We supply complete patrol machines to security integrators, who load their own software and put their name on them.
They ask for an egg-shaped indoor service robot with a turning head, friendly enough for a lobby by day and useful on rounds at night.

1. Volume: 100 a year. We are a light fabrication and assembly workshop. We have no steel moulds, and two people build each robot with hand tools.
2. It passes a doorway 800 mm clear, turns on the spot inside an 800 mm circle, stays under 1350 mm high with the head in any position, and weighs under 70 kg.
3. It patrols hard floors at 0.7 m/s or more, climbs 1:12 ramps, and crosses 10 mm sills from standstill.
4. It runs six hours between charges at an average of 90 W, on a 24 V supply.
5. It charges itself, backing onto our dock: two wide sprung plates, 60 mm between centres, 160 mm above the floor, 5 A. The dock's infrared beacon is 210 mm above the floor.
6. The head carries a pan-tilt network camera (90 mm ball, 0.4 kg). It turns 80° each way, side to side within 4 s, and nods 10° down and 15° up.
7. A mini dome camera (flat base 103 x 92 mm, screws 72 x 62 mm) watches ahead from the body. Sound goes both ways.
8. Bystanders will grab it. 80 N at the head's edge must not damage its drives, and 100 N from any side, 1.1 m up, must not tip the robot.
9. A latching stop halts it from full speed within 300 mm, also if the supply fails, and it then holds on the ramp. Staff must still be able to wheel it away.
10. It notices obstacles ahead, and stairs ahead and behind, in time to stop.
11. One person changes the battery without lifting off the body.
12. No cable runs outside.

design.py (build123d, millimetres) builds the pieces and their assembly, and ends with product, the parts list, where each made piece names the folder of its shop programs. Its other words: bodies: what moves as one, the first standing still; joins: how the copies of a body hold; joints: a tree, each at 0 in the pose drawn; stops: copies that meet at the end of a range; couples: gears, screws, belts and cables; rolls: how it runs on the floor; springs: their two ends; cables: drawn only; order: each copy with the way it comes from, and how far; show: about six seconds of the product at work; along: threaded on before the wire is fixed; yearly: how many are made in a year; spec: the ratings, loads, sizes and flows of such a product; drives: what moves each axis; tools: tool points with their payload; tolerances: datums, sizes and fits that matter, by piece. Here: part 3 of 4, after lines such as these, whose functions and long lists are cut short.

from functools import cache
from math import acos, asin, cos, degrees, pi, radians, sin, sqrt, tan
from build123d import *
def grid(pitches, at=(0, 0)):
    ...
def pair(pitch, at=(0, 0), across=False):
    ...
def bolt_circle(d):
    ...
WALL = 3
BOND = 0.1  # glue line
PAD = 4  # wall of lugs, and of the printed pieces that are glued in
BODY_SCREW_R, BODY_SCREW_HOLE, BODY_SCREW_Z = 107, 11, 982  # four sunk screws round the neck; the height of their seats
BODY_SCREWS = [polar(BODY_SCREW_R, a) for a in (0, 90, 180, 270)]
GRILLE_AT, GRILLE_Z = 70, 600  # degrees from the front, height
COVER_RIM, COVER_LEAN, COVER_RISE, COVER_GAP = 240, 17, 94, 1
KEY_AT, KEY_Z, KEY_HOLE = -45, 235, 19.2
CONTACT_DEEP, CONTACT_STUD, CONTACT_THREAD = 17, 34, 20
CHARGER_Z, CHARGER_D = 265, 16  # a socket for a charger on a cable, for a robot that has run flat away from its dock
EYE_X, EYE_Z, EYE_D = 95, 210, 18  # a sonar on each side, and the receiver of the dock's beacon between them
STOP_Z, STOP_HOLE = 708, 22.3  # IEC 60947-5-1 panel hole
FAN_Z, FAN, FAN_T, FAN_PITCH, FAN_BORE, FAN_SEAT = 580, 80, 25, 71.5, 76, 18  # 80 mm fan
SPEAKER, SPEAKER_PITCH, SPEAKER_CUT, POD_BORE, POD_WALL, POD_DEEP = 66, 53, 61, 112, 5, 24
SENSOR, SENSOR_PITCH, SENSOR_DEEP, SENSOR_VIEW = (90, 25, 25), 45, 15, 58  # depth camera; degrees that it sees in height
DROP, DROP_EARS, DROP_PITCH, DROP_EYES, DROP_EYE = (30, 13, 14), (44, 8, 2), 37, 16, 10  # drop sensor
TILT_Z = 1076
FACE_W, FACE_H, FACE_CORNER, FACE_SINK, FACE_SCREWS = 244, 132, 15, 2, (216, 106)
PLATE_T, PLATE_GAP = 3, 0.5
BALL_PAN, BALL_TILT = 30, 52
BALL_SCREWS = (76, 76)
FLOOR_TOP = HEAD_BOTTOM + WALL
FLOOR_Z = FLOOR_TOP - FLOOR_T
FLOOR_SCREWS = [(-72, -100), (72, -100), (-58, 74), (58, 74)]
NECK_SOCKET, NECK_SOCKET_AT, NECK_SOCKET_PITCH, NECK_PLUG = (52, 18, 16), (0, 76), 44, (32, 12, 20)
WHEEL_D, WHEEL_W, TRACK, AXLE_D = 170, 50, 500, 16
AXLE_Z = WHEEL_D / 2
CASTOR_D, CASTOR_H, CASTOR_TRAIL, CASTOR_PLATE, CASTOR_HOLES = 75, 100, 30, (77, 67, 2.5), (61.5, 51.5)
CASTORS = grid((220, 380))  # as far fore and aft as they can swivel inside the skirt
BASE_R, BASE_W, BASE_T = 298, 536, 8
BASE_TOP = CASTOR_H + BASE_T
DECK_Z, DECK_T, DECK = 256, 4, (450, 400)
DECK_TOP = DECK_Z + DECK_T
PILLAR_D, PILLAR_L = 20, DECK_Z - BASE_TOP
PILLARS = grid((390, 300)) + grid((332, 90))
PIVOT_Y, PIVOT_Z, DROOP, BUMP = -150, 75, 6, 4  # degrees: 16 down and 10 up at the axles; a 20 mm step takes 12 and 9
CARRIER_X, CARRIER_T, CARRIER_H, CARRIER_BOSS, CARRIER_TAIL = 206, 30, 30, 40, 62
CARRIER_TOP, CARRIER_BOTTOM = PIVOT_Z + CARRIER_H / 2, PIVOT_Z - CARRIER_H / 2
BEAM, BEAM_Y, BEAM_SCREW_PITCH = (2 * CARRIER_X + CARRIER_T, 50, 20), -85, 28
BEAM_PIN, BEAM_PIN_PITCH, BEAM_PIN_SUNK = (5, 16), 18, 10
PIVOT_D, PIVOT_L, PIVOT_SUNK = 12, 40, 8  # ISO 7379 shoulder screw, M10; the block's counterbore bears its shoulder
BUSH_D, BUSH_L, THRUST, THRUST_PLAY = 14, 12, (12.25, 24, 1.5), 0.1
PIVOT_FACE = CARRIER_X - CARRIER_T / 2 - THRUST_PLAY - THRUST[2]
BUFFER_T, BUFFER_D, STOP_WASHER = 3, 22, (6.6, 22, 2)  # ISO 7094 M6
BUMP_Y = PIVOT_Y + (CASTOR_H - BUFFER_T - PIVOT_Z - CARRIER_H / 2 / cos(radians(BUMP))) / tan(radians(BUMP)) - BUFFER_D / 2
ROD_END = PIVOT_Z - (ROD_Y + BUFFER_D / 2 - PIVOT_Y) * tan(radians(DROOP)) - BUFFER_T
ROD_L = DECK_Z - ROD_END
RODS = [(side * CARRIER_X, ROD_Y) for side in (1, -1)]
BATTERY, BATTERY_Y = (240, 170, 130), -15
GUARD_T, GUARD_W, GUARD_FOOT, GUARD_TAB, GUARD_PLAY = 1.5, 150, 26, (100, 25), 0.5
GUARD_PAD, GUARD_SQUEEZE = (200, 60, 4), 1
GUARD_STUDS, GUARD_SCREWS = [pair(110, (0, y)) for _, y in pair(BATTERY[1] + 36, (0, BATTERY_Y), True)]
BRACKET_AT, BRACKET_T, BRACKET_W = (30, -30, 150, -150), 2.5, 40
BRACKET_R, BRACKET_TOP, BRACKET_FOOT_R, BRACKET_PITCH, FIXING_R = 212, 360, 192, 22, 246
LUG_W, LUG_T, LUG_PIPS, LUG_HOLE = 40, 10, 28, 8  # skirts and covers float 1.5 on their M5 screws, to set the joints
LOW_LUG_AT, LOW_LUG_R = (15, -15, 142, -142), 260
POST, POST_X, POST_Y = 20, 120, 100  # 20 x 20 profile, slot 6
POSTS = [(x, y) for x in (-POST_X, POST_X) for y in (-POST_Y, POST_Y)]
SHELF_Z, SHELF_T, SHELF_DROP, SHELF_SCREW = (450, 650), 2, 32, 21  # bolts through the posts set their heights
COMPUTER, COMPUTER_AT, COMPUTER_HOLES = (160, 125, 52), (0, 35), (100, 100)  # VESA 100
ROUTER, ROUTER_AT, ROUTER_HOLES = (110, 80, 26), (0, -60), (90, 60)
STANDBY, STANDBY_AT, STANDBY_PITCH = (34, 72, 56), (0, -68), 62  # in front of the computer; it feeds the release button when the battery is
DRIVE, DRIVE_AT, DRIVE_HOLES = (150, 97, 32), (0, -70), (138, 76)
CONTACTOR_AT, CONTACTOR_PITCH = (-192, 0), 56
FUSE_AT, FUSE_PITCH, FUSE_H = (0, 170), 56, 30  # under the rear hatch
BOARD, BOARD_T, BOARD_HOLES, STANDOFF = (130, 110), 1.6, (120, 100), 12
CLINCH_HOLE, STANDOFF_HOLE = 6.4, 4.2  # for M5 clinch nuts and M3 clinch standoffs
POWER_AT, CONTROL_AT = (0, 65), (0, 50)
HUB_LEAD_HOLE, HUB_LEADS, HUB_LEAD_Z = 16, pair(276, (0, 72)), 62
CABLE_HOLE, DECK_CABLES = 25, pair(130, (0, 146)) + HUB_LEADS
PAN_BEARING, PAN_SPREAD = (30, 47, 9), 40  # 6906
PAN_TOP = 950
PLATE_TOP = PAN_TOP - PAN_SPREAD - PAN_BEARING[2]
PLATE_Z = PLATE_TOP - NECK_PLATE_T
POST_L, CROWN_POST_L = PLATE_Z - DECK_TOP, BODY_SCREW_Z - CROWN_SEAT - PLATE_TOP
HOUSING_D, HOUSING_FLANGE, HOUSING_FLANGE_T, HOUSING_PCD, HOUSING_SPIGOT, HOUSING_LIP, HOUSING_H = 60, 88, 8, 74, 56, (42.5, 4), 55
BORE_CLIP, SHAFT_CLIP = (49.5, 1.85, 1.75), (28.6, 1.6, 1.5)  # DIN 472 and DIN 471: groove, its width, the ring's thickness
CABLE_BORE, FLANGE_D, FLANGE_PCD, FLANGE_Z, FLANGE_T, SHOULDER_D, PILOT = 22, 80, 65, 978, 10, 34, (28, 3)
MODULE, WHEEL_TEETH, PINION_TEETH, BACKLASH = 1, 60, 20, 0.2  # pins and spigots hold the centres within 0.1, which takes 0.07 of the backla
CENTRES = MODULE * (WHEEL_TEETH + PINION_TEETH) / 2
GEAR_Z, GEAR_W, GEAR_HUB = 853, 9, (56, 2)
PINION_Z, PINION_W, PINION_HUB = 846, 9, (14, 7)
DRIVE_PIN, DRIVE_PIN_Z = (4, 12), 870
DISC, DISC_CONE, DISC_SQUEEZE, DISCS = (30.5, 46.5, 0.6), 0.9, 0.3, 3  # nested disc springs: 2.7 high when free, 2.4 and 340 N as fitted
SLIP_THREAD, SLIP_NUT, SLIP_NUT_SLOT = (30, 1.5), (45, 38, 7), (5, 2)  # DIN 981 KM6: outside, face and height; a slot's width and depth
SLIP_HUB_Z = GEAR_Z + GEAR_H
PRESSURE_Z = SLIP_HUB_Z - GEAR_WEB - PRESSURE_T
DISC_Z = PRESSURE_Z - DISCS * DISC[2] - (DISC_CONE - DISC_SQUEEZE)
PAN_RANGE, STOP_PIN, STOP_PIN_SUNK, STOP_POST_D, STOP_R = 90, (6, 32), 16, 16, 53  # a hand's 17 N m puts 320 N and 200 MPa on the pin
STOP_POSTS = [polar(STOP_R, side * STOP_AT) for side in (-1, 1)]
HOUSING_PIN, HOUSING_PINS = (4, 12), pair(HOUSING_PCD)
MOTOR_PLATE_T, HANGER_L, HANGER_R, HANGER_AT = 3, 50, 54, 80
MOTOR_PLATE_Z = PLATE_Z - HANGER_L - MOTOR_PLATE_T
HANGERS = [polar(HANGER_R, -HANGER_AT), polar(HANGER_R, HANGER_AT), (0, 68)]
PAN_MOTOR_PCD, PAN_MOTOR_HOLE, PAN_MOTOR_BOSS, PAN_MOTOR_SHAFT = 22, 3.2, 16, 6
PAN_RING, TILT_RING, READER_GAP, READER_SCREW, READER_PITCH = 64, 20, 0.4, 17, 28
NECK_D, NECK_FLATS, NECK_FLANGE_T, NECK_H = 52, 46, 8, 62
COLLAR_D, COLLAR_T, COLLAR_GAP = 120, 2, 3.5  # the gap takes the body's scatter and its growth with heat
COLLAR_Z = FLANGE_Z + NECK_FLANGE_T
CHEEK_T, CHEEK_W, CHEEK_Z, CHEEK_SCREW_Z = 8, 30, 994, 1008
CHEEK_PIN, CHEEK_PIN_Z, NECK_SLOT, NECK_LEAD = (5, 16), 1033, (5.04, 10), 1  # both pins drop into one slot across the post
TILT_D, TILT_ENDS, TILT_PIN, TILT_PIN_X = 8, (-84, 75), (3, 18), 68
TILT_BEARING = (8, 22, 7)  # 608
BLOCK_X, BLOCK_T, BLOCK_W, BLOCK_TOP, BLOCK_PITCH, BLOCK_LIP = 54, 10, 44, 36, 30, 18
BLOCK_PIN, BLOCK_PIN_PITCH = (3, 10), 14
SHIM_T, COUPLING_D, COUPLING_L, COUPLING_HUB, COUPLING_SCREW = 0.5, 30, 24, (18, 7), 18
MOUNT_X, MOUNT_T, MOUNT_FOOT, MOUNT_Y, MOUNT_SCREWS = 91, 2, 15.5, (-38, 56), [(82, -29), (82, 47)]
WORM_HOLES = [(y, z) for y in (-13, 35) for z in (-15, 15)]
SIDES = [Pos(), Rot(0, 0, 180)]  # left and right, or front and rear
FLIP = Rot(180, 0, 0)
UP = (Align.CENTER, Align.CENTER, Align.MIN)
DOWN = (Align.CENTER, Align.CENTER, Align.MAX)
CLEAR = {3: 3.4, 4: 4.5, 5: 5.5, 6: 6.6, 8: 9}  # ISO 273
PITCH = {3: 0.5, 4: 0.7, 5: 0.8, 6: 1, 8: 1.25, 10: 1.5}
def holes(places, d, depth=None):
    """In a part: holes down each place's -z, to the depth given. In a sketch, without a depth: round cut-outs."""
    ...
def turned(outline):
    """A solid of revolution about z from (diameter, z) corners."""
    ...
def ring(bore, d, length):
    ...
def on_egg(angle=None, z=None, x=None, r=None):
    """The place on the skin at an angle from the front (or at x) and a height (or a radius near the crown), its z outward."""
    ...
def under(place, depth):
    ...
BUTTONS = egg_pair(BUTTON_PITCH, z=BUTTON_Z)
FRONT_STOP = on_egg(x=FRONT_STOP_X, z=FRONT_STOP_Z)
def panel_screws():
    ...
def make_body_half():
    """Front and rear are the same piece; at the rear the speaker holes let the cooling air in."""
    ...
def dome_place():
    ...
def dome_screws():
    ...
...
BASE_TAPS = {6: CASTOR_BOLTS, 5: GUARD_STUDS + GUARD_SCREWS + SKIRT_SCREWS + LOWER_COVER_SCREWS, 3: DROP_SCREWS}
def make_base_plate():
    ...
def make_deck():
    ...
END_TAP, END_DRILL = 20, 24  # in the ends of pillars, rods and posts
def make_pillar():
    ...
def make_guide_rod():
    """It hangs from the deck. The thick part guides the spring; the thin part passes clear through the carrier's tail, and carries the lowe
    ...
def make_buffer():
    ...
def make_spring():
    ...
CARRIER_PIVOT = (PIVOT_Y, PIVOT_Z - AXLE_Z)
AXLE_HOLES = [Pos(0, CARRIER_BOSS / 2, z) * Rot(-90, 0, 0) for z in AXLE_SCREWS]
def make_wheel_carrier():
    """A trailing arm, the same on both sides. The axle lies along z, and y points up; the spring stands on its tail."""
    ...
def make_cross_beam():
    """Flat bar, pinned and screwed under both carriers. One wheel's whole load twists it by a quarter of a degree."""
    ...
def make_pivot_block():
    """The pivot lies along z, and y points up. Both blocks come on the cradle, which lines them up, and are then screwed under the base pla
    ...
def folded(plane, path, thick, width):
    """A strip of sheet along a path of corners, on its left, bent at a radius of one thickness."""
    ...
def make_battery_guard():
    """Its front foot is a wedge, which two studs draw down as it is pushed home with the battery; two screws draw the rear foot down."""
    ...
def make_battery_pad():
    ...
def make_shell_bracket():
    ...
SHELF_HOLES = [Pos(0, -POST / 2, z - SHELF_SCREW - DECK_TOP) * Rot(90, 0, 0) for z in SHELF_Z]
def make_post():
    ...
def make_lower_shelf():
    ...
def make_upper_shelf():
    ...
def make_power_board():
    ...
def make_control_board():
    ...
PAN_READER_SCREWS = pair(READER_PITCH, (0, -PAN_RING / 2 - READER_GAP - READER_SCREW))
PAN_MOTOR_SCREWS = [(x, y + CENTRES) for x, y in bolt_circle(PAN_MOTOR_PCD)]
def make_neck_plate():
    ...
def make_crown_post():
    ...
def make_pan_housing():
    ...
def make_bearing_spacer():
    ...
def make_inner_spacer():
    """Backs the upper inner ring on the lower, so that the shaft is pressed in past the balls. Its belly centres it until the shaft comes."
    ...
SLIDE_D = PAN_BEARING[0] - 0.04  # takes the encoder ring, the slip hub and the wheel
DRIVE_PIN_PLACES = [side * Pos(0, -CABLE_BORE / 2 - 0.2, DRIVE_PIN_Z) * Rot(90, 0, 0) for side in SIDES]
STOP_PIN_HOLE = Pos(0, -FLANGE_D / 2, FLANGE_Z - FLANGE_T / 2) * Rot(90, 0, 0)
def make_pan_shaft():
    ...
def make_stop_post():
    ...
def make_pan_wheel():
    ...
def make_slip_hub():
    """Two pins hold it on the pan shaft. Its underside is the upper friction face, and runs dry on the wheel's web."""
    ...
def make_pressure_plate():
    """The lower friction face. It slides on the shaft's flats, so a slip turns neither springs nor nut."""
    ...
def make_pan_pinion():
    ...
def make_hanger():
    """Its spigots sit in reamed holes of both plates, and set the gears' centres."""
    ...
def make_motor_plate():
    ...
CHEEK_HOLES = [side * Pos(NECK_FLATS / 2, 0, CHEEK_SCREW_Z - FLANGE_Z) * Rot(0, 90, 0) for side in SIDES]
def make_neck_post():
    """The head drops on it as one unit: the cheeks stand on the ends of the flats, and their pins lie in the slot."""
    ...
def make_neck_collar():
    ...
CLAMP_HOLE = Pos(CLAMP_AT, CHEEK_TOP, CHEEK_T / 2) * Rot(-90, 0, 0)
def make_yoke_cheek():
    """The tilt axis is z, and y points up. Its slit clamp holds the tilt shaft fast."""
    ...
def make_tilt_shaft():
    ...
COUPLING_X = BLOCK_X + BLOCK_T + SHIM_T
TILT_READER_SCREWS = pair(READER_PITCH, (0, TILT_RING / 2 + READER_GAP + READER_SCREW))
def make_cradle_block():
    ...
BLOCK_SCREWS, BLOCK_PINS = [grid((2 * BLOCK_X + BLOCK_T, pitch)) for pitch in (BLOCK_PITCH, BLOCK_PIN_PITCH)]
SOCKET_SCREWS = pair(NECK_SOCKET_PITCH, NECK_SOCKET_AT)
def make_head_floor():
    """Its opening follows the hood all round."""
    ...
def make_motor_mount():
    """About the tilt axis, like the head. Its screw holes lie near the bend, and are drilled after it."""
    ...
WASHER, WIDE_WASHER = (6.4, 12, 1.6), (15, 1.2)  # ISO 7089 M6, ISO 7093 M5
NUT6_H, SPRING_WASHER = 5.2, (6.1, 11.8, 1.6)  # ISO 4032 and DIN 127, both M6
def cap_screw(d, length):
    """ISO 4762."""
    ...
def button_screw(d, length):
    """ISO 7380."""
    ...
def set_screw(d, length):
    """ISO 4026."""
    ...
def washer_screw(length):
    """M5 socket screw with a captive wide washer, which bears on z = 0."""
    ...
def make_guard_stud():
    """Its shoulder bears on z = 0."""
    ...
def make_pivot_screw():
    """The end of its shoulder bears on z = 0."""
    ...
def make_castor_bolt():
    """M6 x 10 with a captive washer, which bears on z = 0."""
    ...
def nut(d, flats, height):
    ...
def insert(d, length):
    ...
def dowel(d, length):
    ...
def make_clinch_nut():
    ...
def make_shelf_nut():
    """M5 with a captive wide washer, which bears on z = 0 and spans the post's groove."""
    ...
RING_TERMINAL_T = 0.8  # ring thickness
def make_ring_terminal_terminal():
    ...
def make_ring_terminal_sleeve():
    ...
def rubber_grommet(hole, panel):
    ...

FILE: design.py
def circlip(inner, outer, thick, gap):
    with BuildPart() as clip:
        add(ring(inner, outer, thick))
        with Locations((0, -outer / 2, 0)):
            Box(gap, outer, 2 * thick, mode=Mode.SUBTRACT)
    return clip.part


def make_disc_spring():
    """As fitted; its inner edge bears on z = 0."""
    (bore, d, thick), cone = DISC, DISC_CONE - DISC_SQUEEZE
    return turned([(bore, 0), (d, cone), (d, cone + thick), (bore, thick)])


def make_slip_nut():
    """Its face bears on z = 0."""
    bore, (d, face, height), (width, deep) = SLIP_THREAD[0], SLIP_NUT, SLIP_NUT_SLOT
    with BuildPart() as piece:
        add(turned([(bore, 0), (face, 0), (d, (d - face) / 2 * tan(radians(30))), (d, height), (bore, height)]))
        with PolarLocations(d / 2, 4):
            Box(2 * deep, width, height, align=UP, mode=Mode.SUBTRACT)
    return piece.part


def bearing_rings(bore, d, width, shoulder):
    """Inner and outer ring; the seals lie a little in from the faces."""
    rim = d - (shoulder - bore)
    halves = [(bore, 0.3), (bore + 0.6, 0), (shoulder, 0)], [(shoulder + 0.1, 0.3), (rim, 0.3), (rim, 0), (d - 0.6, 0), (d, 0.3)]
    return [turned(half + [(across, width - z) for across, z in half[::-1]]) for half in halves]


def encoder_ring(bore, d, hub, screw):
    with BuildPart() as piece:
        add(turned([(bore, 0), (d, 0), (d, 10), (hub, 10), (hub, 18), (bore, 18)]))
        holes([Pos(hub / 2, 0, 14) * Rot(0, 90, 0)], screw, hub / 2)
    return piece.part


def make_encoder_reader():
    """Its sensing face lies on x = 0."""
    with BuildPart() as reader:
        Box(25, 35, 10, align=(Align.MIN, Align.CENTER, Align.MIN))
        fillet(reader.edges().filter_by(Axis.Z), 1.5)
        places = [(x, y, 10) for x, y in pair(READER_PITCH, (READER_SCREW, 0), True)]
        holes(places, CLEAR[3], 10)
        holes(places, 5.8, 3.2)
    return reader.part


AXLE_THREAD = (-CARRIER_T - 11, -CARRIER_T)
WHEEL_MIDDLE = TRACK / 2 - CARRIER_X - CARRIER_T / 2


def make_hub_stator():
    """Axle and stator; z = 0 is the shoulder that bears on the carrier."""
    with BuildPart() as stator:
        add(turned([(8, AXLE_THREAD[0]), (AXLE_D, AXLE_THREAD[0]), (AXLE_D, AXLE_THREAD[1]), (AXLE_D - 0.03, AXLE_THREAD[1]), (AXLE_D - 0.03, 0), (24, 0), (24, 4), (20, 4), (20, 16), (120, 16), (120, 42), (20, 42), (20, 50), (0, 50), (0, 10), (8, 10)]))
        with Locations((AXLE_D - 1, 0, -CARRIER_T / 2)):
            Box(AXLE_D, AXLE_D, CARRIER_T - 4, mode=Mode.SUBTRACT)
    return stator.part


def make_hub_rotor():
    return turned([(20.06, 4.1), (50, 4.1), (60, 7), (140, 7), (140, 51), (60, 51), (50, 54), (0, 54), (0, 50.1), (20.06, 50.1), (20.06, 43), (122, 43), (122, 15), (20.06, 15)])

def make_tyre():
    with BuildPart() as tyre:
        with Locations((0, 0, WHEEL_MIDDLE)):
            Cylinder(WHEEL_D / 2, WHEEL_W)
            fillet(tyre.edges().filter_by(GeomType.CIRCLE), 9)
            Cylinder(70, WHEEL_W, mode=Mode.SUBTRACT)
    return tyre.part


CASTOR_AXLE = Pos(-CASTOR_TRAIL, 0, CASTOR_D / 2 - CASTOR_H) * Rot(90, 0, 0)


def make_castor_plate():
    with BuildPart() as plate:
        extrude(rounded(*CASTOR_PLATE[:2], 6), -CASTOR_PLATE[2])
        holes(grid(CASTOR_HOLES), 8.2, CASTOR_PLATE[2])
        add(turned([(0, -2), (36, -2), (46, -6.9), (10, -6.9), (10, -14.1), (15, -14.1), (10, -16.5), (0, -16.5)]))  # ball race and king pin
    return plate.part


def make_castor_fork():
    with BuildPart() as fork:
        add(folded(Plane.YZ, [(-16, -80), (-16, -14), (16, -14), (16, -80)], 2.5, 120))
        with BuildSketch(Plane.XZ):
            with Locations((-CASTOR_TRAIL, CASTOR_D / 2 - CASTOR_H)):
                Circle(10.4)
            Polygon((-25, -11.5), (-CASTOR_TRAIL - 10.3, -61), (-CASTOR_TRAIL + 7.5, -69.5), (25, -20.5), (25, -11.5), align=None)
        extrude(amount=30, both=True, mode=Mode.INTERSECT)
        add(turned([(0, -11.5), (50, -11.5), (46, -7), (0, -7)]))
        holes([(0, 0, 0)], 10.1, 20)
        with Locations(CASTOR_AXLE):
            Cylinder(4, 46)
    return fork.part


def make_castor_wheel():
    half = [(8.1, 15.9), (18, 15.9), (18, 5), (50, 5), (57, 12.5), (CASTOR_D - 6, 12.5), (CASTOR_D, 9)]
    return turned(half + [(d, -z) for d, z in half[::-1]])


def make_pan_gearbox():
    with BuildPart() as motor:
        add(turned([(0, -73), (9, -73), (9, -71), (27.7, -71), (27.7, -33), (28, -33), (28, 0), (PAN_MOTOR_BOSS - 0.03, 0), (PAN_MOTOR_BOSS - 0.03, 2), (6.1, 2), (6.1, -5), (0, -5)]))
        holes(bolt_circle(PAN_MOTOR_PCD), 3, 5)
    return motor.part


def motor_shaft(d, inside, out, flat):
    """An output shaft with a flat, 12 long, toward +x."""
    with BuildPart() as shaft:
        add(turned([(0, -inside), (d, -inside), (d, out - 0.4), (d - 0.8, out), (0, out)]))
        with Locations((flat, 0, out - 6)):
            Box(d, d, 12, mode=Mode.SUBTRACT)
    return shaft.part


def make_tilt_gearbox():
    with BuildPart() as motor:
        extrude(Pos(-11, 0) * rounded(58, 40, 3), 33, dir=(0, 0, -1), taper=3)
        with Locations(Pos(-38, 0, -16.5) * Rot(0, -90, 0)):
            Cylinder(15.75, 54, align=UP)
            Cylinder(6.3, 56.4, align=UP)
        Cylinder(6.5, 1, align=UP)
        holes([(0, 0, 1)], TILT_D + 0.1, 31)
        holes([(-y, z) for y, z in WORM_HOLES], 4, 8)
    return motor.part


COUPLING_SCREW_HOLE = Pos(0, COUPLING_D / 2, COUPLING_SCREW) * Rot(-90, 0, 0)


def make_coupling():
    """A disc spring presses its friction linings together."""
    hub, step = COUPLING_HUB
    with BuildPart() as coupling:
        add(turned([(TILT_D, 0), (hub - 1, 0), (hub, 0.5), (hub, step), (COUPLING_D, step), (COUPLING_D, COUPLING_L - 1), (COUPLING_D - 2, COUPLING_L), (TILT_D, COUPLING_L)]))
        holes([Pos(hub, 0, TILT_PIN_X - COUPLING_X) * Rot(0, 90, 0)], TILT_PIN[0], 2 * hub)
        holes([COUPLING_SCREW_HOLE], 5, COUPLING_D / 2)
    return coupling.part


def unit(size, screws, d, corner=4, fins=0):
    """A cased unit on z = 0, with tapped holes in its base."""
    with BuildPart() as case:
        extrude(rounded(*size[:2], corner), size[2])
        if fins:
            with Locations((0, 0, size[2])), GridLocations((size[0] - 20) / fins, 1, fins, 1):
                Box(6, size[1], 10, align=DOWN, mode=Mode.SUBTRACT)
        holes([Pos(x, y) * Rot(180, 0, 0) for x, y in screws], d, 7)
    return case.part


def make_battery():
    with BuildPart() as battery:
        extrude(rounded(*BATTERY[:2], 8), BATTERY[2])
        with Locations(Pos(96, BATTERY[1] / 2, 100) * Rot(-90, 0, 0)):
            Box(22, 14, 10, align=UP)  # keyed XT90 socket
        with Locations(Pos(96, BATTERY[1] / 2, 75) * Rot(-90, 0, 0)):
            Box(12, 8, 10, align=UP)  # the gauge's socket
    return battery.part


def make_main_fuse():
    with BuildPart() as breaker:
        add(unit((FUSE_PITCH + 12, 24, FUSE_H), pair(FUSE_PITCH), 4))
        with Locations(Pos(0, 0, FUSE_H - 3) * Rot(0, 20, 0)):
            Box(6, 12, 18, align=UP)  # its lever
    return breaker.part


def make_drop_sensor():
    """It looks along +z."""
    with BuildPart() as sensor:
        with BuildSketch():
            SlotOverall(*DROP_EARS[:2])
            holes(pair(DROP_PITCH), 3.2)
        extrude(amount=DROP_EARS[2])
        Box(*DROP, align=UP)
        holes([(x, y, DROP[2]) for x, y in pair(DROP_EYES)], DROP_EYE, 1.5)
    return sensor.part


def plug_outline():
    """One corner is cut off, as its key."""
    face = Face.make_rect(*NECK_PLUG[:2])
    return face.chamfer_2d(3, 3, face.vertices().sort_by_distance((NECK_PLUG[0], NECK_PLUG[1]))[:1])


def make_neck_socket():
    with BuildPart() as socket:
        add(unit(NECK_SOCKET, pair(NECK_SOCKET_PITCH), 3, 2))
        extrude(Pos(0, 0, NECK_SOCKET[2] / 2) * plug_outline(), NECK_SOCKET[2], mode=Mode.SUBTRACT)
        with Locations((0, -NECK_SOCKET[1] / 2, NECK_SOCKET[2] / 2 + 1)):  # the window for the plug's latch
            Box(9, NECK_SOCKET[1], 4.1, align=UP, mode=Mode.SUBTRACT)
    return socket.part


def make_neck_plug():
    front = -NECK_PLUG[1] / 2
    with BuildPart() as plug:
        extrude(plug_outline(), NECK_PLUG[2])
        with BuildSketch(Plane.YZ):  # its latch
            Polygon((front, 1.5), (front, 5), (front - 0.6, 4.6), align=None)
        extrude(amount=4, both=True)
    return plug.part


def barrel(d, length):
    """A sensor or button for a panel hole; its flange bears on z = 0."""
    return turned([(0, -length), (d - 3, -length), (d - 3, -14), (d, -14), (d, 0), (d + 4, 0), (d + 3, 2), (d - 3, 2), (d - 3, 1.5), (0, 1.5)])


def make_contactor():
    with BuildPart() as contactor:
        add(unit((22, CONTACTOR_PITCH + 12, 8), pair(CONTACTOR_PITCH, across=True), 4))
        Cylinder(19, 50, align=UP)
        with Locations((0, -9, 50), (0, 9, 50)):
            Cylinder(3, 10, align=UP)
    return contactor.part


def make_speaker():
    """The flange's front lies on z = 0; the sound goes to +z."""
    with BuildPart() as speaker:
        extrude(rounded(SPEAKER, SPEAKER, 7), -2)
        add(turned([(0, -1), (60, -1), (36, -21), (45, -21), (45, -35), (0, -35)]))
        add(turned([(0, 1), (56, 1), (18, -11), (0, -7)]), mode=Mode.SUBTRACT)
        holes(grid((SPEAKER_PITCH, SPEAKER_PITCH)), 3.6, 2)
    return speaker.part


def make_fan():
    """The outlet lies on z = 0 and faces +z."""
    with BuildPart() as fan:
        extrude(rounded(FAN, FAN, 4), -FAN_T)
        holes([(0, 0)], FAN_BORE, FAN_T)
        holes(grid((FAN_PITCH, FAN_PITCH)), 4.3, FAN_T)
        Cylinder(17.5, FAN_T - 2, align=DOWN)
        with PolarLocations(0, 2, angular_range=180):
            Box(FAN_BORE + 2, 3, 3, align=DOWN)
        with Locations(*[Rot(0, 0, 360 / 7 * k) * Pos(25, 0, -13) * Rot(40, 0, 0) for k in range(7)]):
            Box(22, 18, 1.2)
    return fan.part


def make_stop_button():
    return turned([(0, -47), (21.5, -47), (21.5, -14), (22, -14), (22, 0), (29.5, 0), (29.5, 11), (20, 11), (20, 20), (40, 20), (40, 32), (30, 38), (0, 39)])


def make_charger_socket():
    """Its flange bears on z = 0; the contacts lie sunk in it."""
    with BuildPart() as socket:
        add(turned([(0, -16), (12, -16), (12, -10), (CHARGER_D, -10), (CHARGER_D, 0), (19, 0), (19, 2), (CHARGER_D, 2), (CHARGER_D, 7), (0, 7)]))
        holes(from_above(pair(6), 7), 2.5, 8)
    return socket.part


def make_key_switch():
    with BuildPart() as switch:
        add(turned([(0, -30), (16, -30), (16, -18), (19, -18), (19, 0), (23, 0), (22, 2.5), (14, 3.5), (0, 3.5)]))
        with BuildSketch(Plane.XZ):  # its key
            with Locations((0, 6)):
                Rectangle(7, 10)
            with Locations((0, 18)):
                Circle(9)
            holes([(0, 22)], 4)
        extrude(amount=1, both=True)
    return switch.part


# ---------------------------------------------------------------- places


def from_above(points, z):
    return [Pos(x, y, z) for x, y in points]


def from_below(points, z):
    return [Pos(x, y, z) * FLIP for x, y in points]


def across(x, z):
    """On an axis across the robot: z along +x, y up."""
    return Plane((x, 0, z), (0, 1, 0), (1, 0, 0)).location


HEAD = Pos(0, 0, TILT_Z)
BACK = SIDES[1]
castors = [Pos(x, y, CASTOR_H) * Rot(0, 0, -90) for x, y in CASTORS]
carriers = [across(side * CARRIER_X, AXLE_Z) for side in (1, -1)]
hubs = [side * across(CARRIER_X + CARRIER_T / 2, AXLE_Z) * Rot(0, 0, 90) for side in SIDES]
pivots = [Pos(0, PIVOT_Y) * side * across(PIVOT_FACE, PIVOT_Z) for side in SIDES]
bushes = [p * Pos(*CARRIER_PIVOT) * end * Pos(0, 0, CARRIER_T / 2) for p in carriers for end in (Pos(), FLIP)]
buffers = from_above([(x, BUMP_Y) for x, _ in RODS], CASTOR_H - BUFFER_T) + from_above(RODS, ROD_END)
axle_nuts = [p * Pos(0, 0, -CARRIER_T) * FLIP for p in hubs]
axle_screws = [p * under(hole, CARRIER_BOSS / 2 - (AXLE_D / 2 - 1) - 12) for p in carriers for hole in AXLE_HOLES]
chassis_screws = from_below(PILLARS, CASTOR_H) + from_above(PILLARS + RODS, DECK_TOP) + from_below(RODS, ROD_END - STOP_WASHER[2]) + from_above(PIVOT_SCREWS, BASE_TOP)
shelf_screws = [Pos(x, y, DECK_TOP) * SIDES[y > 0] * under(hole, -SHELF_T) for x, y in POSTS for hole in SHELF_HOLES]
shelf_nuts = [under(p, SHELF_T + POST) * FLIP for p in shelf_screws]
pan_bearings = [Pos(0, 0, PLATE_TOP + z) for z in (0, PAN_SPREAD)]
pan_ring = Pos(0, 0, PLATE_Z - 1) * FLIP
pan_reader = Pos(0, -PAN_RING / 2 - READER_GAP, PLATE_Z) * FLIP * Rot(0, 0, 90)
pan_motor = Pos(0, CENTRES, MOTOR_PLATE_Z)
MESH = Rot(0, 0, 180 / PINION_TEETH)
pinion = Pos(0, CENTRES, PINION_Z) * MESH
pinion_screws = [pinion * Pos(2.5 + 4, 0, PINION_HUB[1] / 2) * Rot(0, 90, 0)]
pan_ring_screws = [pan_ring * Pos(SLIDE_D / 2 + 6, 0, 14) * Rot(0, 90, 0)]
cheeks = [across(x, TILT_Z) for x in (NECK_FLATS / 2, -NECK_FLATS / 2 - CHEEK_T)]
cheek_pins = [side * across(NECK_FLATS / 2 + CHEEK_T - CHEEK_PIN[1], CHEEK_PIN_Z) for side in SIDES]
cheek_screws = [Pos(0, 0, FLANGE_Z) * p * Pos(0, 0, CHEEK_T) for p in CHEEK_HOLES]
blocks = [side * across(BLOCK_X, TILT_Z) for side in SIDES]
coupling = across(COUPLING_X, TILT_Z)
neck_socket = HEAD * Pos(*NECK_SOCKET_AT, FLOOR_TOP)
neck_plug = neck_socket * Pos(0, 0, NECK_SOCKET[2] / 2)
tilt_bearings = [p * Pos(0, 0, BLOCK_T - TILT_BEARING[2]) for p in blocks]
shims = [p * Pos(0, 0, BLOCK_T) for p in blocks]
tilt_ring = shims[1] * Pos(0, 0, SHIM_T) * Rot(0, 0, 180)
tilt_ring_screws = [tilt_ring * Pos((TILT_D - 0.02) / 2 + 4, 0, 14) * Rot(0, 90, 0)]
tilt_reader = shims[1] * Pos(0, TILT_RING / 2 + READER_GAP) * Rot(0, 0, 90)
tilt_reader_screws = [shims[1] * Pos(x, y, 6.8) for x, y in TILT_READER_SCREWS]
tilt_motor = across(MOUNT_X, TILT_Z) * Rot(0, 180, 0)
tilt_motor_screws = [tilt_motor * Pos(-y, z, MOUNT_T) for y, z in WORM_HOLES]
face_seat, rear_seat = HEAD * FACE.location * Pos(0, 0, -FACE_SINK - PLATE_T), HEAD * REAR.location * Pos(0, 0, -BOND - PLATE_T)
head_inserts = [HEAD * p for p in window_screws()]
head_screws = [p * Pos(0, 0, PLATE_T) for p in head_inserts]
ball_inserts = [HEAD * BALL * Pos(x, y) for x, y in grid(BALL_SCREWS)]
ball_screws = [p * Pos(0, 0, 3) for p in ball_inserts]
turret = HEAD * BALL * Rot(0, 0, BALL_PAN)
lens = turret * Pos(0, 0, BALL_CENTRE) * Rot(BALL_TILT, 0, 0)
panel_fixings = [side * p for side in SIDES for p in panel_screws()]
panel_inserts = [under(p, WALL + BOND) for p in panel_fixings]
dome_fixings = [p * Pos(0, 0, 8) for p in dome_screws()]
pods = [Rot(0, 0, a) for a in (-GRILLE_AT, GRILLE_AT)]
speakers = [p * under(on_egg(0, GRILLE_Z), POD_DEEP) for p in pods]
speaker_inserts = [p * Pos(x, y) * FLIP for p in speakers for x, y in grid((SPEAKER_PITCH, SPEAKER_PITCH))]
speaker_screws = [p * Pos(0, 0, 2) for p in speaker_inserts]
mics = [p * FLIP for p in mic_places()]
fan = BACK * under(on_egg(0, FAN_Z), FAN_SEAT)
fan_inserts = [fan * Pos(x, y) * FLIP for x, y in grid((FAN_PITCH, FAN_PITCH))]
fan_screws = [p * Pos(0, 0, FAN_T) for p in fan_inserts]
stop_button = BACK * under(on_egg(0, STOP_Z), 0.12)
stop_nut = BACK * under(on_egg(0, STOP_Z), WALL + 0.37) * FLIP
front_stop, front_stop_nut = under(FRONT_STOP, 0.03), under(FRONT_STOP, WALL + 0.37) * FLIP
release_button, reset_button = [BACK * under(p, 0.03) for p in BUTTONS]
release_nut, reset_nut = [BACK * under(p, WALL + 0.27) * FLIP for p in BUTTONS]
key_switch = under(on_skirt(KEY_AT, KEY_Z), 0.13)
key_nut = under(on_skirt(KEY_AT, KEY_Z), WALL + 0.24) * FLIP
contacts = [BACK * p for p in contact_places()]
contact_washers = [under(p, CONTACT_DEEP) * FLIP for p in contacts]
contact_lugs = [p * Pos(0, 0, WASHER[2] + NUT6_H) * Rot(0, 0, -90) for p in contact_washers]
contact_nuts = [under(p, NUT6_H) for p in contact_lugs] + [p * Pos(0, 0, RING_TERMINAL_T + SPRING_WASHER[2]) for p in contact_lugs]
charger_socket, charger_nut = BACK * under(DOOR_CHARGER, 0.09), BACK * under(DOOR_CHARGER, WALL + 0.17) * FLIP
door_fixings = [BACK * p for p in DOOR_FIXINGS]
door_inserts = [under(p, WALL + BOND) for p in door_fixings]
eyes = [BACK * under(p, 0.09) for p in DOOR_EYES]
eye_nuts = [BACK * under(p, WALL + 0.29) * FLIP for p in DOOR_EYES]
sensor_screws = [p * Pos(x, y, -PAD) * FLIP for p in SENSOR_SEATS for x, y in pair(SENSOR_PITCH)]
drop_screws = from_below(DROP_SCREWS, CASTOR_H - DROP_EARS[2]) + [p * Pos(0, 0, DROP_EARS[2]) for p in DROP_INSERTS]
POWER_Z, CONTROL_Z = DECK_Z + STANDOFF, SHELF_Z[1] - SHELF_T + STANDOFF
standoffs = from_above(grid(BOARD_HOLES, POWER_AT), DECK_Z) + from_above(grid(BOARD_HOLES, CONTROL_AT), SHELF_Z[1] - SHELF_T)
board_screws = [p * Pos(0, 0, STANDOFF + BOARD_T) for p in standoffs]

if __name__ == "__main__":
    body_half, wheel_cover, panel_frame, seam_strap, speaker_pod = make_body_half(), make_wheel_cover(), make_panel_frame(), make_seam_strap(), make_speaker_pod()
    body_foot, upper_skirt_lug, lower_skirt_lug, lower_cover_lug, upper_cover_lug = make_body_foot(), make_upper_skirt_lug(), make_lower_skirt_lug(), make_lower_cover_lug(), make_upper_cover_lug()
    castor_plate, castor_fork, castor_wheel, castor_bolt = make_castor_plate(), make_castor_fork(), make_castor_wheel(), make_castor_bolt()
    pillar, guide_rod, buffer, spring, wheel_carrier, bush = make_pillar(), make_guide_rod(), make_buffer(), make_spring(), make_wheel_carrier(), turned([(PIVOT_D + 0.02, 0), (BUSH_D, 0), (BUSH_D, -BUSH_L), (PIVOT_D + 0.02, -BUSH_L)])
    hub_stator, hub_rotor, tyre, axle_nut = make_hub_stator(), make_hub_rotor(), make_tyre(), nut(AXLE_D, 24, 8)
    shell_bracket, post, shelf_nut, clinch_nut, grommet, standoff = make_shell_bracket(), make_post(), make_shelf_nut(), make_clinch_nut(), rubber_grommet(CABLE_HOLE, DECK_T), ring(3, STANDOFF_HOLE, STANDOFF)
    drop_sensor, encoder_reader, speaker, microphone = make_drop_sensor(), make_encoder_reader(), make_speaker(), dowel(9.7, 4.5)
    yoke_cheek, cradle_block, charging_contact, hanger, shim = make_yoke_cheek(), make_cradle_block(), make_charging_contact(), make_hanger(), ring(TILT_D, 12, SHIM_T)
    (pan_inner, pan_outer), (tilt_inner, tilt_outer) = bearing_rings(*PAN_BEARING, 34.5), bearing_rings(*TILT_BEARING, 12.5)
    insert3, insert4, nut6, eye, eye_nut = insert(3, 5), insert(4, 6), nut(6, 10, NUT6_H), barrel(EYE_D, 30), nut(EYE_D, 24, 4)
    upper_strap, head_strap, nose_lug, nape_lug, guard_stud = make_upper_strap(), make_head_strap(), make_nose_lug(), make_nape_lug(), make_guard_stud()
    pivot_block, pivot_screw, crown_post, hub_cap = make_pivot_block(), make_pivot_screw(), make_crown_post(), make_hub_cap()
    ring_lug, lug_sleeve, disc_spring = make_ring_terminal_terminal(), make_ring_terminal_sleeve(), make_disc_spring()
    assembly = Compound(children=[
        Pos(0, 0, CASTOR_H) * make_base_plate(),  # Base plate-1
        *[p * castor_plate for p in castors],  # Castor plate
        *[p * castor_fork for p in castors],  # Castor fork
        *[p * CASTOR_AXLE * castor_wheel for p in castors],  # Castor wheel
        *[p * castor_bolt for p in from_below(CASTOR_BOLTS, CASTOR_H - CASTOR_PLATE[2])],  # Castor bolt
        *[p * rubber_grommet(HUB_LEAD_HOLE, BASE_T) for p in from_above(HUB_LEADS, BASE_TOP)],  # Base grommet
        *[p * drop_sensor for p in REAR_DROPS + FRONT_DROPS],  # Drop sensor
        *[p * button_screw(3, 8) for p in drop_screws],  # Drop sensor screw
        *[p * pillar for p in from_above(PILLARS, BASE_TOP)],  # Pillar
        *[p * guide_rod for p in from_above(RODS, ROD_END)],  # Guide rod
        *[p * cap_screw(6, 20) for p in chassis_screws],  # Chassis screw
        *[p * buffer for p in buffers],  # Buffer
        *[p * ring(*STOP_WASHER) for p in from_below(RODS, ROD_END)],  # Stop washer
        *[p * spring for p in from_above(RODS, CARRIER_TOP)],  # Suspension spring
        *[p * pivot_block for p in pivots],  # Pivot block
        *[under(p, PIVOT_SUNK) * pivot_screw for p in pivots],  # Pivot screw
        *[p * ring(*THRUST) for p in pivots],  # Thrust washer
        *[p * wheel_carrier for p in carriers],  # Wheel carrier
        Pos(0, 0, CARRIER_BOTTOM - BEAM[2]) * make_cross_beam(),  # Cross beam-1
        *[p * dowel(*BEAM_PIN) for p in from_below(BEAM_PINS, CARRIER_BOTTOM + BEAM_PIN_SUNK)],  # Beam pin
        *[p * button_screw(8, 35) for p in from_below(BEAM_SCREWS, CARRIER_BOTTOM - BEAM[2])],  # Beam screw
        *[p * bush for p in bushes],  # Guide bush
        *[p * hub_stator for p in hubs],  # Hub motor stator
        *[p * hub_rotor for p in hubs],  # Hub motor rotor
        *[p * tyre for p in hubs],  # Tyre
        *[p * axle_nut for p in axle_nuts],  # Axle nut
        *[p * set_screw(6, 12) for p in axle_screws],  # Axle set screw
        Pos(0, BATTERY_Y, BASE_TOP) * make_battery(),  # Battery-1
        Pos(0, BATTERY_Y, BASE_TOP + BATTERY[2] - GUARD_SQUEEZE) * make_battery_pad(),  # Battery pad-1
        Pos(0, BATTERY_Y, BASE_TOP) * make_battery_guard(),  # Battery guard-1
        *[p * cap_screw(5, 8) for p in from_above(GUARD_SCREWS, BASE_TOP + GUARD_T)],  # Guard screw
        *[p * guard_stud for p in from_above(GUARD_STUDS, BASE_TOP)],  # Guard stud
        Pos(0, 0, DECK_Z) * make_deck(),  # Deck-1
        *[p * clinch_nut for p in from_below(BRACKET_SCREWS + UPPER_COVER_SCREWS, DECK_Z) + from_below(UPPER_SKIRT_SCREWS, BRACKET_TOP - BRACKET_T)],  # Clinch nut
        *[p * grommet for p in from_above(DECK_CABLES, DECK_TOP)],  # Grommet
        *[Rot(0, 0, a) * Pos(0, 0, DECK_TOP) * shell_bracket for a in BRACKET_AT],  # Shell bracket
        *[p * cap_screw(5, 10) for p in from_above(BRACKET_SCREWS, DECK_TOP + BRACKET_T)],  # Bracket screw
        Pos(*DRIVE_AT, DECK_TOP) * unit(DRIVE, grid(DRIVE_HOLES), 4, fins=10),  # Wheel drive-1
        Pos(*CONTACTOR_AT, DECK_TOP) * make_contactor(),  # Contactor-1
        Pos(*FUSE_AT, DECK_TOP) * make_main_fuse(),  # Main fuse-1
        *[p * button_screw(4, 10) for p in from_below(UNIT_SCREWS, DECK_Z)],  # Unit screw
        *[p * standoff for p in standoffs],  # Standoff
        Pos(*POWER_AT, POWER_Z) * make_power_board(),  # Power board-1
        Pos(*CONTROL_AT, CONTROL_Z) * make_control_board(),  # Control board-1
        *[p * button_screw(3, 6) for p in board_screws],  # Board screw
        *[p * post for p in from_above(POSTS, DECK_TOP)],  # Post
        *[p * cap_screw(5, 20) for p in from_below(POSTS, DECK_Z) + from_above(POSTS, PLATE_TOP) + from_below(BODY_SCREWS, PLATE_Z)],  # Post screw
        Pos(0, 0, SHELF_Z[0]) * make_lower_shelf(),  # Lower shelf-1
        Pos(0, 0, SHELF_Z[1]) * make_upper_shelf(),  # Upper shelf-1
        *[p * button_screw(5, 30) for p in shelf_screws],  # Shelf screw
        *[p * shelf_nut for p in shelf_nuts],  # Shelf nut
        Pos(*COMPUTER_AT, SHELF_Z[0]) * unit(COMPUTER, grid(COMPUTER_HOLES), 4, fins=12),  # Computer-1
        *[p * button_screw(4, 8) for p in from_below(grid(COMPUTER_HOLES, COMPUTER_AT), SHELF_Z[0] - SHELF_T)],  # Computer screw
        Pos(*STANDBY_AT, SHELF_Z[0]) * unit(STANDBY, pair(STANDBY_PITCH, across=True), 3),  # Standby battery-1
        *[p * button_screw(3, 8) for p in from_below(pair(STANDBY_PITCH, STANDBY_AT, True), SHELF_Z[0] - SHELF_T)],  # Standby screw
        Pos(*ROUTER_AT, SHELF_Z[1]) * unit(ROUTER, grid(ROUTER_HOLES), 3),  # Router-1
        *[p * button_screw(3, 8) for p in from_below(grid(ROUTER_HOLES, ROUTER_AT), SHELF_Z[1] - SHELF_T)],  # Router screw
        Pos(0, 0, PLATE_Z) * make_neck_plate(),  # Neck plate-1
        *[p * crown_post for p in from_above(BODY_SCREWS, PLATE_TOP)],  # Crown post
        *[p * dowel(*HOUSING_PIN) for p in from_above(HOUSING_PINS, PLATE_Z)],  # Housing pin
        Pos(0, 0, PLATE_TOP) * make_pan_housing(),  # Pan housing-1
        *[p * cap_screw(5, 14) for p in from_above(bolt_circle(HOUSING_PCD), PLATE_TOP + HOUSING_FLANGE_T)],  # Housing screw
        *[p * pan_inner for p in pan_bearings],  # Pan bearing inner
        *[p * pan_outer for p in pan_bearings],  # Pan bearing outer
        Pos(0, 0, PLATE_TOP + PAN_BEARING[2]) * make_bearing_spacer(),  # Bearing spacer-1
        Pos(0, 0, PLATE_TOP + PAN_BEARING[2]) * make_inner_spacer(),  # Inner spacer-1
        Pos(0, 0, PAN_TOP) * circlip(40.7, BORE_CLIP[0], BORE_CLIP[2], 7.3),  # Bore circlip-1

        Pos() * make_pan_shaft(),  # Pan shaft-1
        under(STOP_PIN_HOLE, STOP_PIN_SUNK) * dowel(*STOP_PIN),  # Stop pin-1
        *[p * make_stop_post() for p in from_above(STOP_POSTS, PLATE_TOP)],  # Stop post
        *[p * cap_screw(6, 20) for p in from_below(STOP_POSTS, PLATE_Z)],  # Stop post screw
        Pos(0, 0, PLATE_TOP - SHAFT_CLIP[2]) * circlip(SHAFT_CLIP[0], 35.6, SHAFT_CLIP[2], 4.2),  # Shaft circlip-1
        pan_ring * encoder_ring(PAN_BEARING[0], PAN_RING, 42, 4),  # Pan encoder ring-1
        *[p * set_screw(4, 6) for p in pan_ring_screws],  # Pan ring screw
        pan_reader * encoder_reader,  # Pan encoder reader-1
        *[p * cap_screw(3, 12) for p in from_below(PAN_READER_SCREWS, PLATE_Z - 6.8) + tilt_reader_screws],  # Reader screw
        Pos(0, 0, SLIP_HUB_Z) * make_slip_hub(),  # Slip hub-1
        *[p * dowel(*DRIVE_PIN) for p in DRIVE_PIN_PLACES],  # Pan pin
        Pos(0, 0, GEAR_Z) * make_pan_wheel(),  # Pan wheel-1
        Pos(0, 0, PRESSURE_Z) * make_pressure_plate(),  # Pressure plate-1
        *[Pos(0, 0, DISC_Z + k * DISC[2]) * disc_spring for k in reversed(range(DISCS))],  # Disc spring
        Pos(0, 0, DISC_Z) * FLIP * make_slip_nut(),  # Slip nut-1
        *[p * hanger for p in from_above(HANGERS, PLATE_Z - HANGER_L)],  # Hanger
        Pos(0, 0, MOTOR_PLATE_Z) * make_motor_plate(),  # Motor plate-1
        Pos(0, 0, MOTOR_PLATE_Z + MOTOR_PLATE_T) * rubber_grommet(CABLE_HOLE, MOTOR_PLATE_T),  # Neck grommet-1
        *[p * washer_screw(12) for p in from_above(HANGERS, PLATE_TOP) + from_below(HANGERS, MOTOR_PLATE_Z)],  # Hanger screw
        pan_motor * make_pan_gearbox(),  # Pan motor-1
        pan_motor * MESH * motor_shaft(PAN_MOTOR_SHAFT, 4.9, 16, 5.5),  # Pan motor shaft-1
        *[p * button_screw(3, 6) for p in from_above(PAN_MOTOR_SCREWS, MOTOR_PLATE_Z + MOTOR_PLATE_T)],  # Pan motor screw
        pinion * make_pan_pinion(),  # Pan pinion-1
        *[p * set_screw(3, 4) for p in pinion_screws],  # Pinion screw
        Pos(0, 0, FLANGE_Z) * make_neck_post(),  # Neck post-1
        Pos(0, 0, COLLAR_Z) * make_neck_collar(),  # Neck collar-1
        *[p * cap_screw(5, 20) for p in from_above(bolt_circle(FLANGE_PCD), COLLAR_Z + COLLAR_T)],  # Neck screw
        *[p * yoke_cheek for p in cheeks],  # Yoke cheek
        *[p * dowel(*CHEEK_PIN) for p in cheek_pins],  # Cheek pin
        *[p * cap_screw(5, 20) for p in cheek_screws],  # Cheek screw
        Pos() * make_front_skirt(),  # Front skirt-1
        BACK * make_rear_skirt(),  # Rear skirt-1
        *[Rot(0, 0, a) * upper_skirt_lug for a in BRACKET_AT],  # Upper skirt lug
        *[Rot(0, 0, a) * lower_skirt_lug for a in LOW_LUG_AT],  # Lower skirt lug
        *[p * COVER * wheel_cover for p in SIDES],  # Wheel cover
        *[p * COVER * Pos(0, 0, COVER_RISE) * hub_cap for p in SIDES],  # Hub cap
        *[p * lower_cover_lug for p in LOWER_COVER_LUGS],  # Lower cover lug
        *[p * upper_cover_lug for p in UPPER_COVER_LUGS],  # Upper cover lug
        *[p * washer_screw(20) for p in from_above(SKIRT_SCREWS + LOWER_COVER_SCREWS, BASE_TOP + LUG_T) + from_above(UPPER_COVER_SCREWS, DECK_TOP + LUG_T) + from_above(UPPER_SKIRT_SCREWS, BRACKET_TOP + LUG_T)],  # Lug screw
        key_switch * make_key_switch(),  # Key switch-1
        key_nut * nut(19, 22, 3),  # Key switch nut-1
        BACK * make_door_frame(),  # Door frame-1
        *[p * insert4 for p in door_inserts],  # Door insert
        BACK * make_battery_door(),  # Battery door-1
        *[p * button_screw(4, 10) for p in door_fixings],  # Door screw
        *[p * eye for p in eyes[:2]],  # Sonar
        eyes[2] * eye,  # Dock receiver-1
        *[p * eye_nut for p in eye_nuts],  # Sensor nut
        BACK * make_contact_block(),  # Contact block-1
        *[p * charging_contact for p in contacts],  # Charging contact
        *[p * ring(*WASHER) for p in contact_washers],  # Contact washer
        *[p * nut6 for p in contact_nuts],  # Contact nut
        *[p * ring_lug for p in contact_lugs],  # Contact lug
        *[p * lug_sleeve for p in contact_lugs],  # Lug sleeve
        *[p * Pos(0, 0, RING_TERMINAL_T) * ring(*SPRING_WASHER) for p in contact_lugs],  # Contact spring washer
        charger_socket * make_charger_socket(),  # Charger socket-1
        charger_nut * nut(CHARGER_D, 19, 3),  # Charger socket nut-1
        *[p * body_half for p in SIDES],  # Body half
        *[Rot(0, 0, a) * seam_strap for a in (-90, 90)],  # Seam strap
        *[Rot(0, 0, a) * upper_strap for a in (-90, 90)],  # Upper strap
        Pos() * make_crown_ring(),  # Crown ring-1
        *[p * microphone for p in mics],  # Microphone
        *[Rot(0, 0, a) * body_foot for a in BRACKET_AT],  # Body foot
        *[p * button_screw(5, 20) for p in from_above(BODY_SCREWS, BODY_SCREW_Z)],  # Body screw
        *[p * speaker_pod for p in pods],  # Speaker pod
        *[p * insert3 for p in speaker_inserts],  # Speaker insert
        *[p * speaker for p in speakers],  # Speaker
        *[p * button_screw(3, 6) for p in speaker_screws],  # Speaker screw
        *[p * panel_frame for p in SIDES],  # Panel frame
        *[p * insert4 for p in panel_inserts],  # Panel insert
        Pos() * make_belly_panel(),  # Belly panel-1
        BACK * make_rear_hatch(),  # Rear hatch-1
        *[under(p, -0.03) * button_screw(4, 10) for p in panel_fixings],  # Panel screw
        Pos() * make_sensor_hood(),  # Sensor hood-1
        *[p * insert3 for p in DROP_INSERTS],  # Drop sensor insert
        *[p * unit(SENSOR, pair(SENSOR_PITCH), 3, 3) for p in SENSOR_SEATS],  # Depth sensor
        *[p * button_screw(3, 8) for p in sensor_screws],  # Depth sensor screw
        Pos() * make_dome_backplate(),  # Dome backplate-1
        *[p * insert3 for p in dome_screws()],  # Dome insert
        dome_place() * make_dome_camera(),  # Dome camera-1
        dome_place() * make_dome_bubble(),  # Dome bubble-1
        *[p * cap_screw(3, 14) for p in dome_fixings],  # Dome screw
        BACK * make_fan_duct(),  # Fan duct-1
        *[p * insert4 for p in fan_inserts],  # Fan insert
        fan * make_fan(),  # Fan-1
        *[p * cap_screw(4, 30) for p in fan_screws],  # Fan screw
        *[p * make_stop_button() for p in (stop_button, front_stop)],  # Stop button
        *[p * ring(22, 29, 6) for p in (stop_nut, front_stop_nut)],  # Stop button nut
        reset_button * barrel(19, 30),  # Reset button-1
        reset_nut * nut(19, 22, 3),  # Reset button nut-1
        release_button * barrel(19, 30),  # Release button-1
        release_nut * nut(19, 22, 3),  # Release button nut-1
        HEAD * make_neck_hood(),  # Neck hood-1
        HEAD * Pos(0, 0, FLOOR_Z) * make_head_floor(),  # Head floor-1
        *[p * cradle_block for p in blocks],  # Cradle block
        *[p * dowel(*BLOCK_PIN) for p in from_above(BLOCK_PINS, TILT_Z + FLOOR_Z)],  # Block pin
        *[p * button_screw(4, 12) for p in from_below(BLOCK_SCREWS, TILT_Z + FLOOR_Z)],  # Block screw
        *[p * tilt_inner for p in tilt_bearings],  # Tilt bearing inner
        *[p * tilt_outer for p in tilt_bearings],  # Tilt bearing outer
        across(0, TILT_Z) * make_tilt_shaft(),  # Tilt shaft-1
        *[p * CLAMP_HOLE * cap_screw(4, 20) for p in cheeks],  # Clamp screw
        *[p * shim for p in shims],  # Shim
        coupling * make_coupling(),  # Coupling-1
        HEAD * Pos(TILT_PIN_X, TILT_PIN[1] / 2, 0) * Rot(90, 0, 0) * dowel(*TILT_PIN),  # Tilt pin-1
        coupling * COUPLING_SCREW_HOLE * set_screw(5, 12),  # Coupling screw-1
        HEAD * make_motor_mount(),  # Motor mount-1
        tilt_motor * make_tilt_gearbox(),  # Tilt motor-1
        tilt_motor * Rot(0, 0, 90) * motor_shaft(TILT_D, 29.9, 15, 7),  # Tilt motor shaft-1
        *[p * button_screw(4, 8) for p in tilt_motor_screws],  # Tilt motor screw
        *[p * button_screw(4, 6) for p in from_above(MOUNT_SCREWS, TILT_Z + FLOOR_TOP + MOUNT_T)],  # Mount screw
        tilt_ring * encoder_ring(TILT_D, TILT_RING, 15, 3),  # Tilt encoder ring-1
        *[p * set_screw(3, 4) for p in tilt_ring_screws],  # Tilt ring screw
        tilt_reader * encoder_reader,  # Tilt encoder reader-1
        neck_socket * make_neck_socket(),  # Neck socket-1
        *[p * button_screw(3, 8) for p in from_below(SOCKET_SCREWS, TILT_Z + FLOOR_Z)],  # Socket screw
        neck_plug * make_neck_plug(),  # Neck plug-1
        HEAD * make_head_shell(),  # Head shell-1
        HEAD * make_chin_tray(),  # Chin tray-1
        HEAD * FACE.location * make_camera_bridge(),  # Camera bridge-1
        HEAD * REAR.location * make_cover_frame(),  # Cover frame-1
        *[HEAD * p * head_strap for p in SIDES],  # Head strap
        *[HEAD * Pos(x, 0) * nose_lug for x, _ in FLOOR_SCREWS[:2]],  # Nose lug
        *[HEAD * Pos(x, 0) * nape_lug for x, _ in FLOOR_SCREWS[2:]],  # Nape lug
        *[p * button_screw(4, 8) for p in from_above(FLOOR_SCREWS, TILT_Z + FLOOR_TOP + BOND + PAD)],  # Floor screw
        *[p * insert4 for p in head_inserts],  # Head insert
        *[p * insert3 for p in ball_inserts],  # Camera insert
        HEAD * BALL * make_ball_base(),  # Head camera base-1
        turret * make_ball_turret(),  # Head camera turret-1
        lens * make_ball_lens(),  # Head camera ball-1
        *[p * cap_screw(3, 8) for p in ball_screws],  # Camera screw
        face_seat * make_faceplate(),  # Faceplate-1
        rear_seat * make_head_cover(),  # Head cover-1
        *[p * button_screw(4, 10) for p in head_screws],  # Face screw
    ])


# ---------------------------------------------------------------- the product


def made(name, material, finish, **more):
    return {name: {"folder": name.lower().replace(" ", "_"), "material": material, "finish": finish, **more}}


def bought(name, kind, material=None, finish=None, grams=None, **more):
    given = {"material": material, "finish": finish, "grams": grams}
    return {name: {"bought": kind, **{k: v for k, v in given.items() if v}, **more}}


def thread(d, start, end, male=False, pitch=None):
    return {"male": male, "d": d, "pitch": pitch or PITCH[d], "from": list(start), "to": list(end)}


def tapped(points, d, z0, z1):
    return [thread(d, (x, y, z0), (x, y, z1)) for x, y in points]


def tapped_at(places, d, depth):
    return [thread(d, p.position, under(p, depth).position) for p in places]


def end_threads(length, d=6):
    return tapped_at([Pos(0, 0, length), FLIP], d, END_TAP)


def some(name, *numbers):
    return [f"{name}-{k}" for k in numbers]


def span(name, last, first=1):
    return some(name, *range(first, last + 1))


def way(place, sign=1):
    return [round(sign * v, 5) for v in Plane(place).z_dir]


def at(place, x=0, y=0, z=0):
    return [round(v, 2) for v in (place * Pos(x, y, z)).position]


def put(copies, side=(0, 0, 1), travel=40):
    return {"put": [copies] if isinstance(copies, str) else copies, "from": list(side), "travel": travel}


def fit(name, places, first=1, travel=30, sign=1):
    """Steps that bring copies in along their own axes."""
    sides = {}
    for k, place in enumerate(places, first):
        sides.setdefault(tuple(way(place, sign)), []).append(f"{name}-{k}")
    return [put(copies, side, travel) for side, copies in sides.items()]


def group(name, steps, side=(0, 0, 1), travel=100):
    return [{"group": name, "steps": steps}, put("@" + name, side, travel)]


def join(copies, others, how):
    others = [others] * len(copies) if isinstance(others, str) else others
    return [[a, b, how] for a, b in zip(copies, others)]


def each(copies, times):
    return [copy for copy in copies for _ in range(times)]


def hinge(name, on, moves, place, **more):
    return {"name": name, "type": "hinge", "on": on, "moves": moves, "at": at(place), "axis": way(place), **more}


ABOVE, BELOW, FORE, AFT, LEFT, RIGHT = (0, 0, 1), (0, 0, -1), (0, -1, 0), (0, 1, 0), (1, 0, 0), (-1, 0, 0)
HANDS = [("left", LEFT, RIGHT), ("right", RIGHT, LEFT)]
AL, BENT_AL, STEEL = "aluminium 6061-T6", "aluminium 5052-H32", "mild steel S235"
GREY, WHITE = "#858b96 paint", "#e6e4e8 paint"
HUB_MOTOR = "brushless hub servo motor 24 V 150 W, 170 x 50 solid tyre, 4 N m, spring-applied brake 5 N m 6 W, two sealed bearings, Hall sensors and 1024-line encoder"
CASTOR = "swivel castor for 75 kg with a 75 x 25 polyurethane wheel and a 77 x 67 plate"
PAN_MOTOR, TILT_MOTOR = "DC motor 12 V 0.7 A with 28 mm planetary gearbox, 60 rpm, 0.6 N m", "DC motor 12 V 1.6 A with self-locking worm gearbox, 10 rpm, 3.5 N m"
PAN_ENCODER, TILT_ENCODER = "magnetic encoder ring and reader 64, bore 30, absolute 18 bit, 5 V", "magnetic encoder ring and reader 20, bore 8, absolute 16 bit, 5 V"
HEAD_CAMERA, DOME_CAMERA = "network camera with pan motor and tilt motor, 90 mm ball, 12 V 6 W", "mini dome network camera 12 V 4 W"
BRIGHT = ("Panel screw", "Face screw", "Dome screw", "Door screw")
# Screws and nuts in metal get medium thread locker.
SCREWS = {
    "ISO4762 M6x20": ["Chassis screw", "Stop post screw"],
    "ISO4762 M5x8": ["Guard screw"], "ISO4762 M5x10": ["Bracket screw"], "ISO4762 M5x14": ["Housing screw"], "ISO4762 M5x20": ["Neck screw", "Post screw", "Cheek screw"],
    "ISO4762 M4x20": ["Clamp screw"], "ISO4762 M4x30": ["Fan screw"], "ISO4762 M3x8": ["Camera screw"], "ISO4762 M3x12": ["Reader screw"], "ISO4762 M3x14": ["Dome screw"],
    "ISO7380 M8x35": ["Beam screw"], "ISO7380 M5x30": ["Shelf screw"], "ISO7380 M5x20": ["Body screw"],
    "ISO7380 M4x6": ["Mount screw"], "ISO7380 M4x8": ["Computer screw", "Tilt motor screw", "Floor screw"], "ISO7380 M4x10": ["Unit screw", "Panel screw", "Face screw", "Door screw"], "ISO7380 M4x12": ["Block screw"],
    "ISO7380 M3x6": ["Board screw", "Pan motor screw", "Speaker screw"], "ISO7380 M3x8": ["Router screw", "Standby screw", "Depth sensor screw", "Drop sensor screw", "Socket screw"],
    "ISO4026 M6x12": ["Axle set screw"], "ISO4026 M5x12": ["Coupling screw"], "ISO4026 M4x6": ["Pan ring screw"], "ISO4026 M3x4": ["Pinion screw", "Tilt ring screw"],
    "ISO4035 M16x1.5": ["Axle nut"], "ISO4032 M6": ["Contact nut"], "ISO7089 M6": ["Contact washer"], "CLINCH M5": ["Clinch nut"], "STANDOFF M3x12": ["Standoff"],
    "INSERT M4x6": ["Panel insert", "Fan insert", "Head insert", "Door insert"], "INSERT M3x5": ["Speaker insert", "Dome insert", "Camera insert", "Drop sensor insert"],
    "ISO2338 4x12": ["Pan pin", "Housing pin"], "ISO2338 6x32": ["Stop pin"], "ISO2338 5x16": ["Cheek pin", "Beam pin"], "ISO2338 3x18": ["Tilt pin"], "ISO2338 3x10": ["Block pin"], "BEARING 608": ["Tilt bearing inner", "Tilt bearing outer"],
}
WASHER_SCREWS = {"Hanger screw": 12, "Lug screw": 20}
PRINTED = ["Panel frame", "Door frame", "Dome backplate", "Fan duct", "Speaker pod", "Crown ring", "Seam strap", "Upper strap", "Body foot", "Upper skirt lug", "Lower skirt lug", "Lower cover lug", "Upper cover lug", "Contact block"]
HEAD_FITTINGS = {"Camera bridge": 1, "Cover frame": 1, "Head strap": 2, "Nose lug": 2, "Nape lug": 2}
PIECES = [
    made("Body half", "ABS", GREY), made("Rear hatch", "ABS", GREY), made("Wheel cover", "ABS", GREY), made("Front skirt", "ABS", WHITE), made("Rear skirt", "ABS", WHITE), made("Battery door", "ABS", WHITE),
    made("Belly panel", "acrylic", "#101416 plastic"), made("Faceplate", "acrylic", "#101416 plastic"), made("Head cover", "acrylic", "#e6e4e8 plastic"),
    made("Head shell", "ABS", WHITE), made("Chin tray", "ABS", WHITE), made("Neck hood", "PA12", WHITE), made("Hub cap", "ABS", "chrome"), made("Sensor hood", "PA12", "black plastic"), *[made(name, "PA12", "dark grey plastic") for name in (*PRINTED, *HEAD_FITTINGS)],
    made("Base plate", STEEL, "black paint", threads=[t for d, points in BASE_TAPS.items() for t in tapped(points, d, 0, BASE_T)]),
    made("Deck", AL, "aluminium"), made("Motor plate", AL, "aluminium"), made("Neck collar", AL, "black paint"),
    made("Lower shelf", BENT_AL, "aluminium"), made("Upper shelf", BENT_AL, "aluminium"),
    made("Battery guard", "steel DC01", "zinc steel"), made("Shell bracket", "steel DC01", "zinc steel"), made("Motor mount", "steel DC01", "zinc steel"),
    made("Buffer", "rubber", "black rubber"), made("Battery pad", "foam", "black foam"), made("Suspension spring", "spring steel", "blackened steel"),
    made("Pillar", AL, "aluminium", threads=end_threads(PILLAR_L)), made("Guide rod", "stainless steel 303", "stainless steel", threads=end_threads(ROD_L)), made("Post", "aluminium 6063-T6", "aluminium", threads=end_threads(POST_L, 5)),
    made("Wheel carrier", AL, "aluminium"), made("Cross beam", AL, "aluminium"), made("Pivot block", AL, "aluminium"), made("Crown post", AL, "aluminium", threads=end_threads(CROWN_POST_L, 5)),
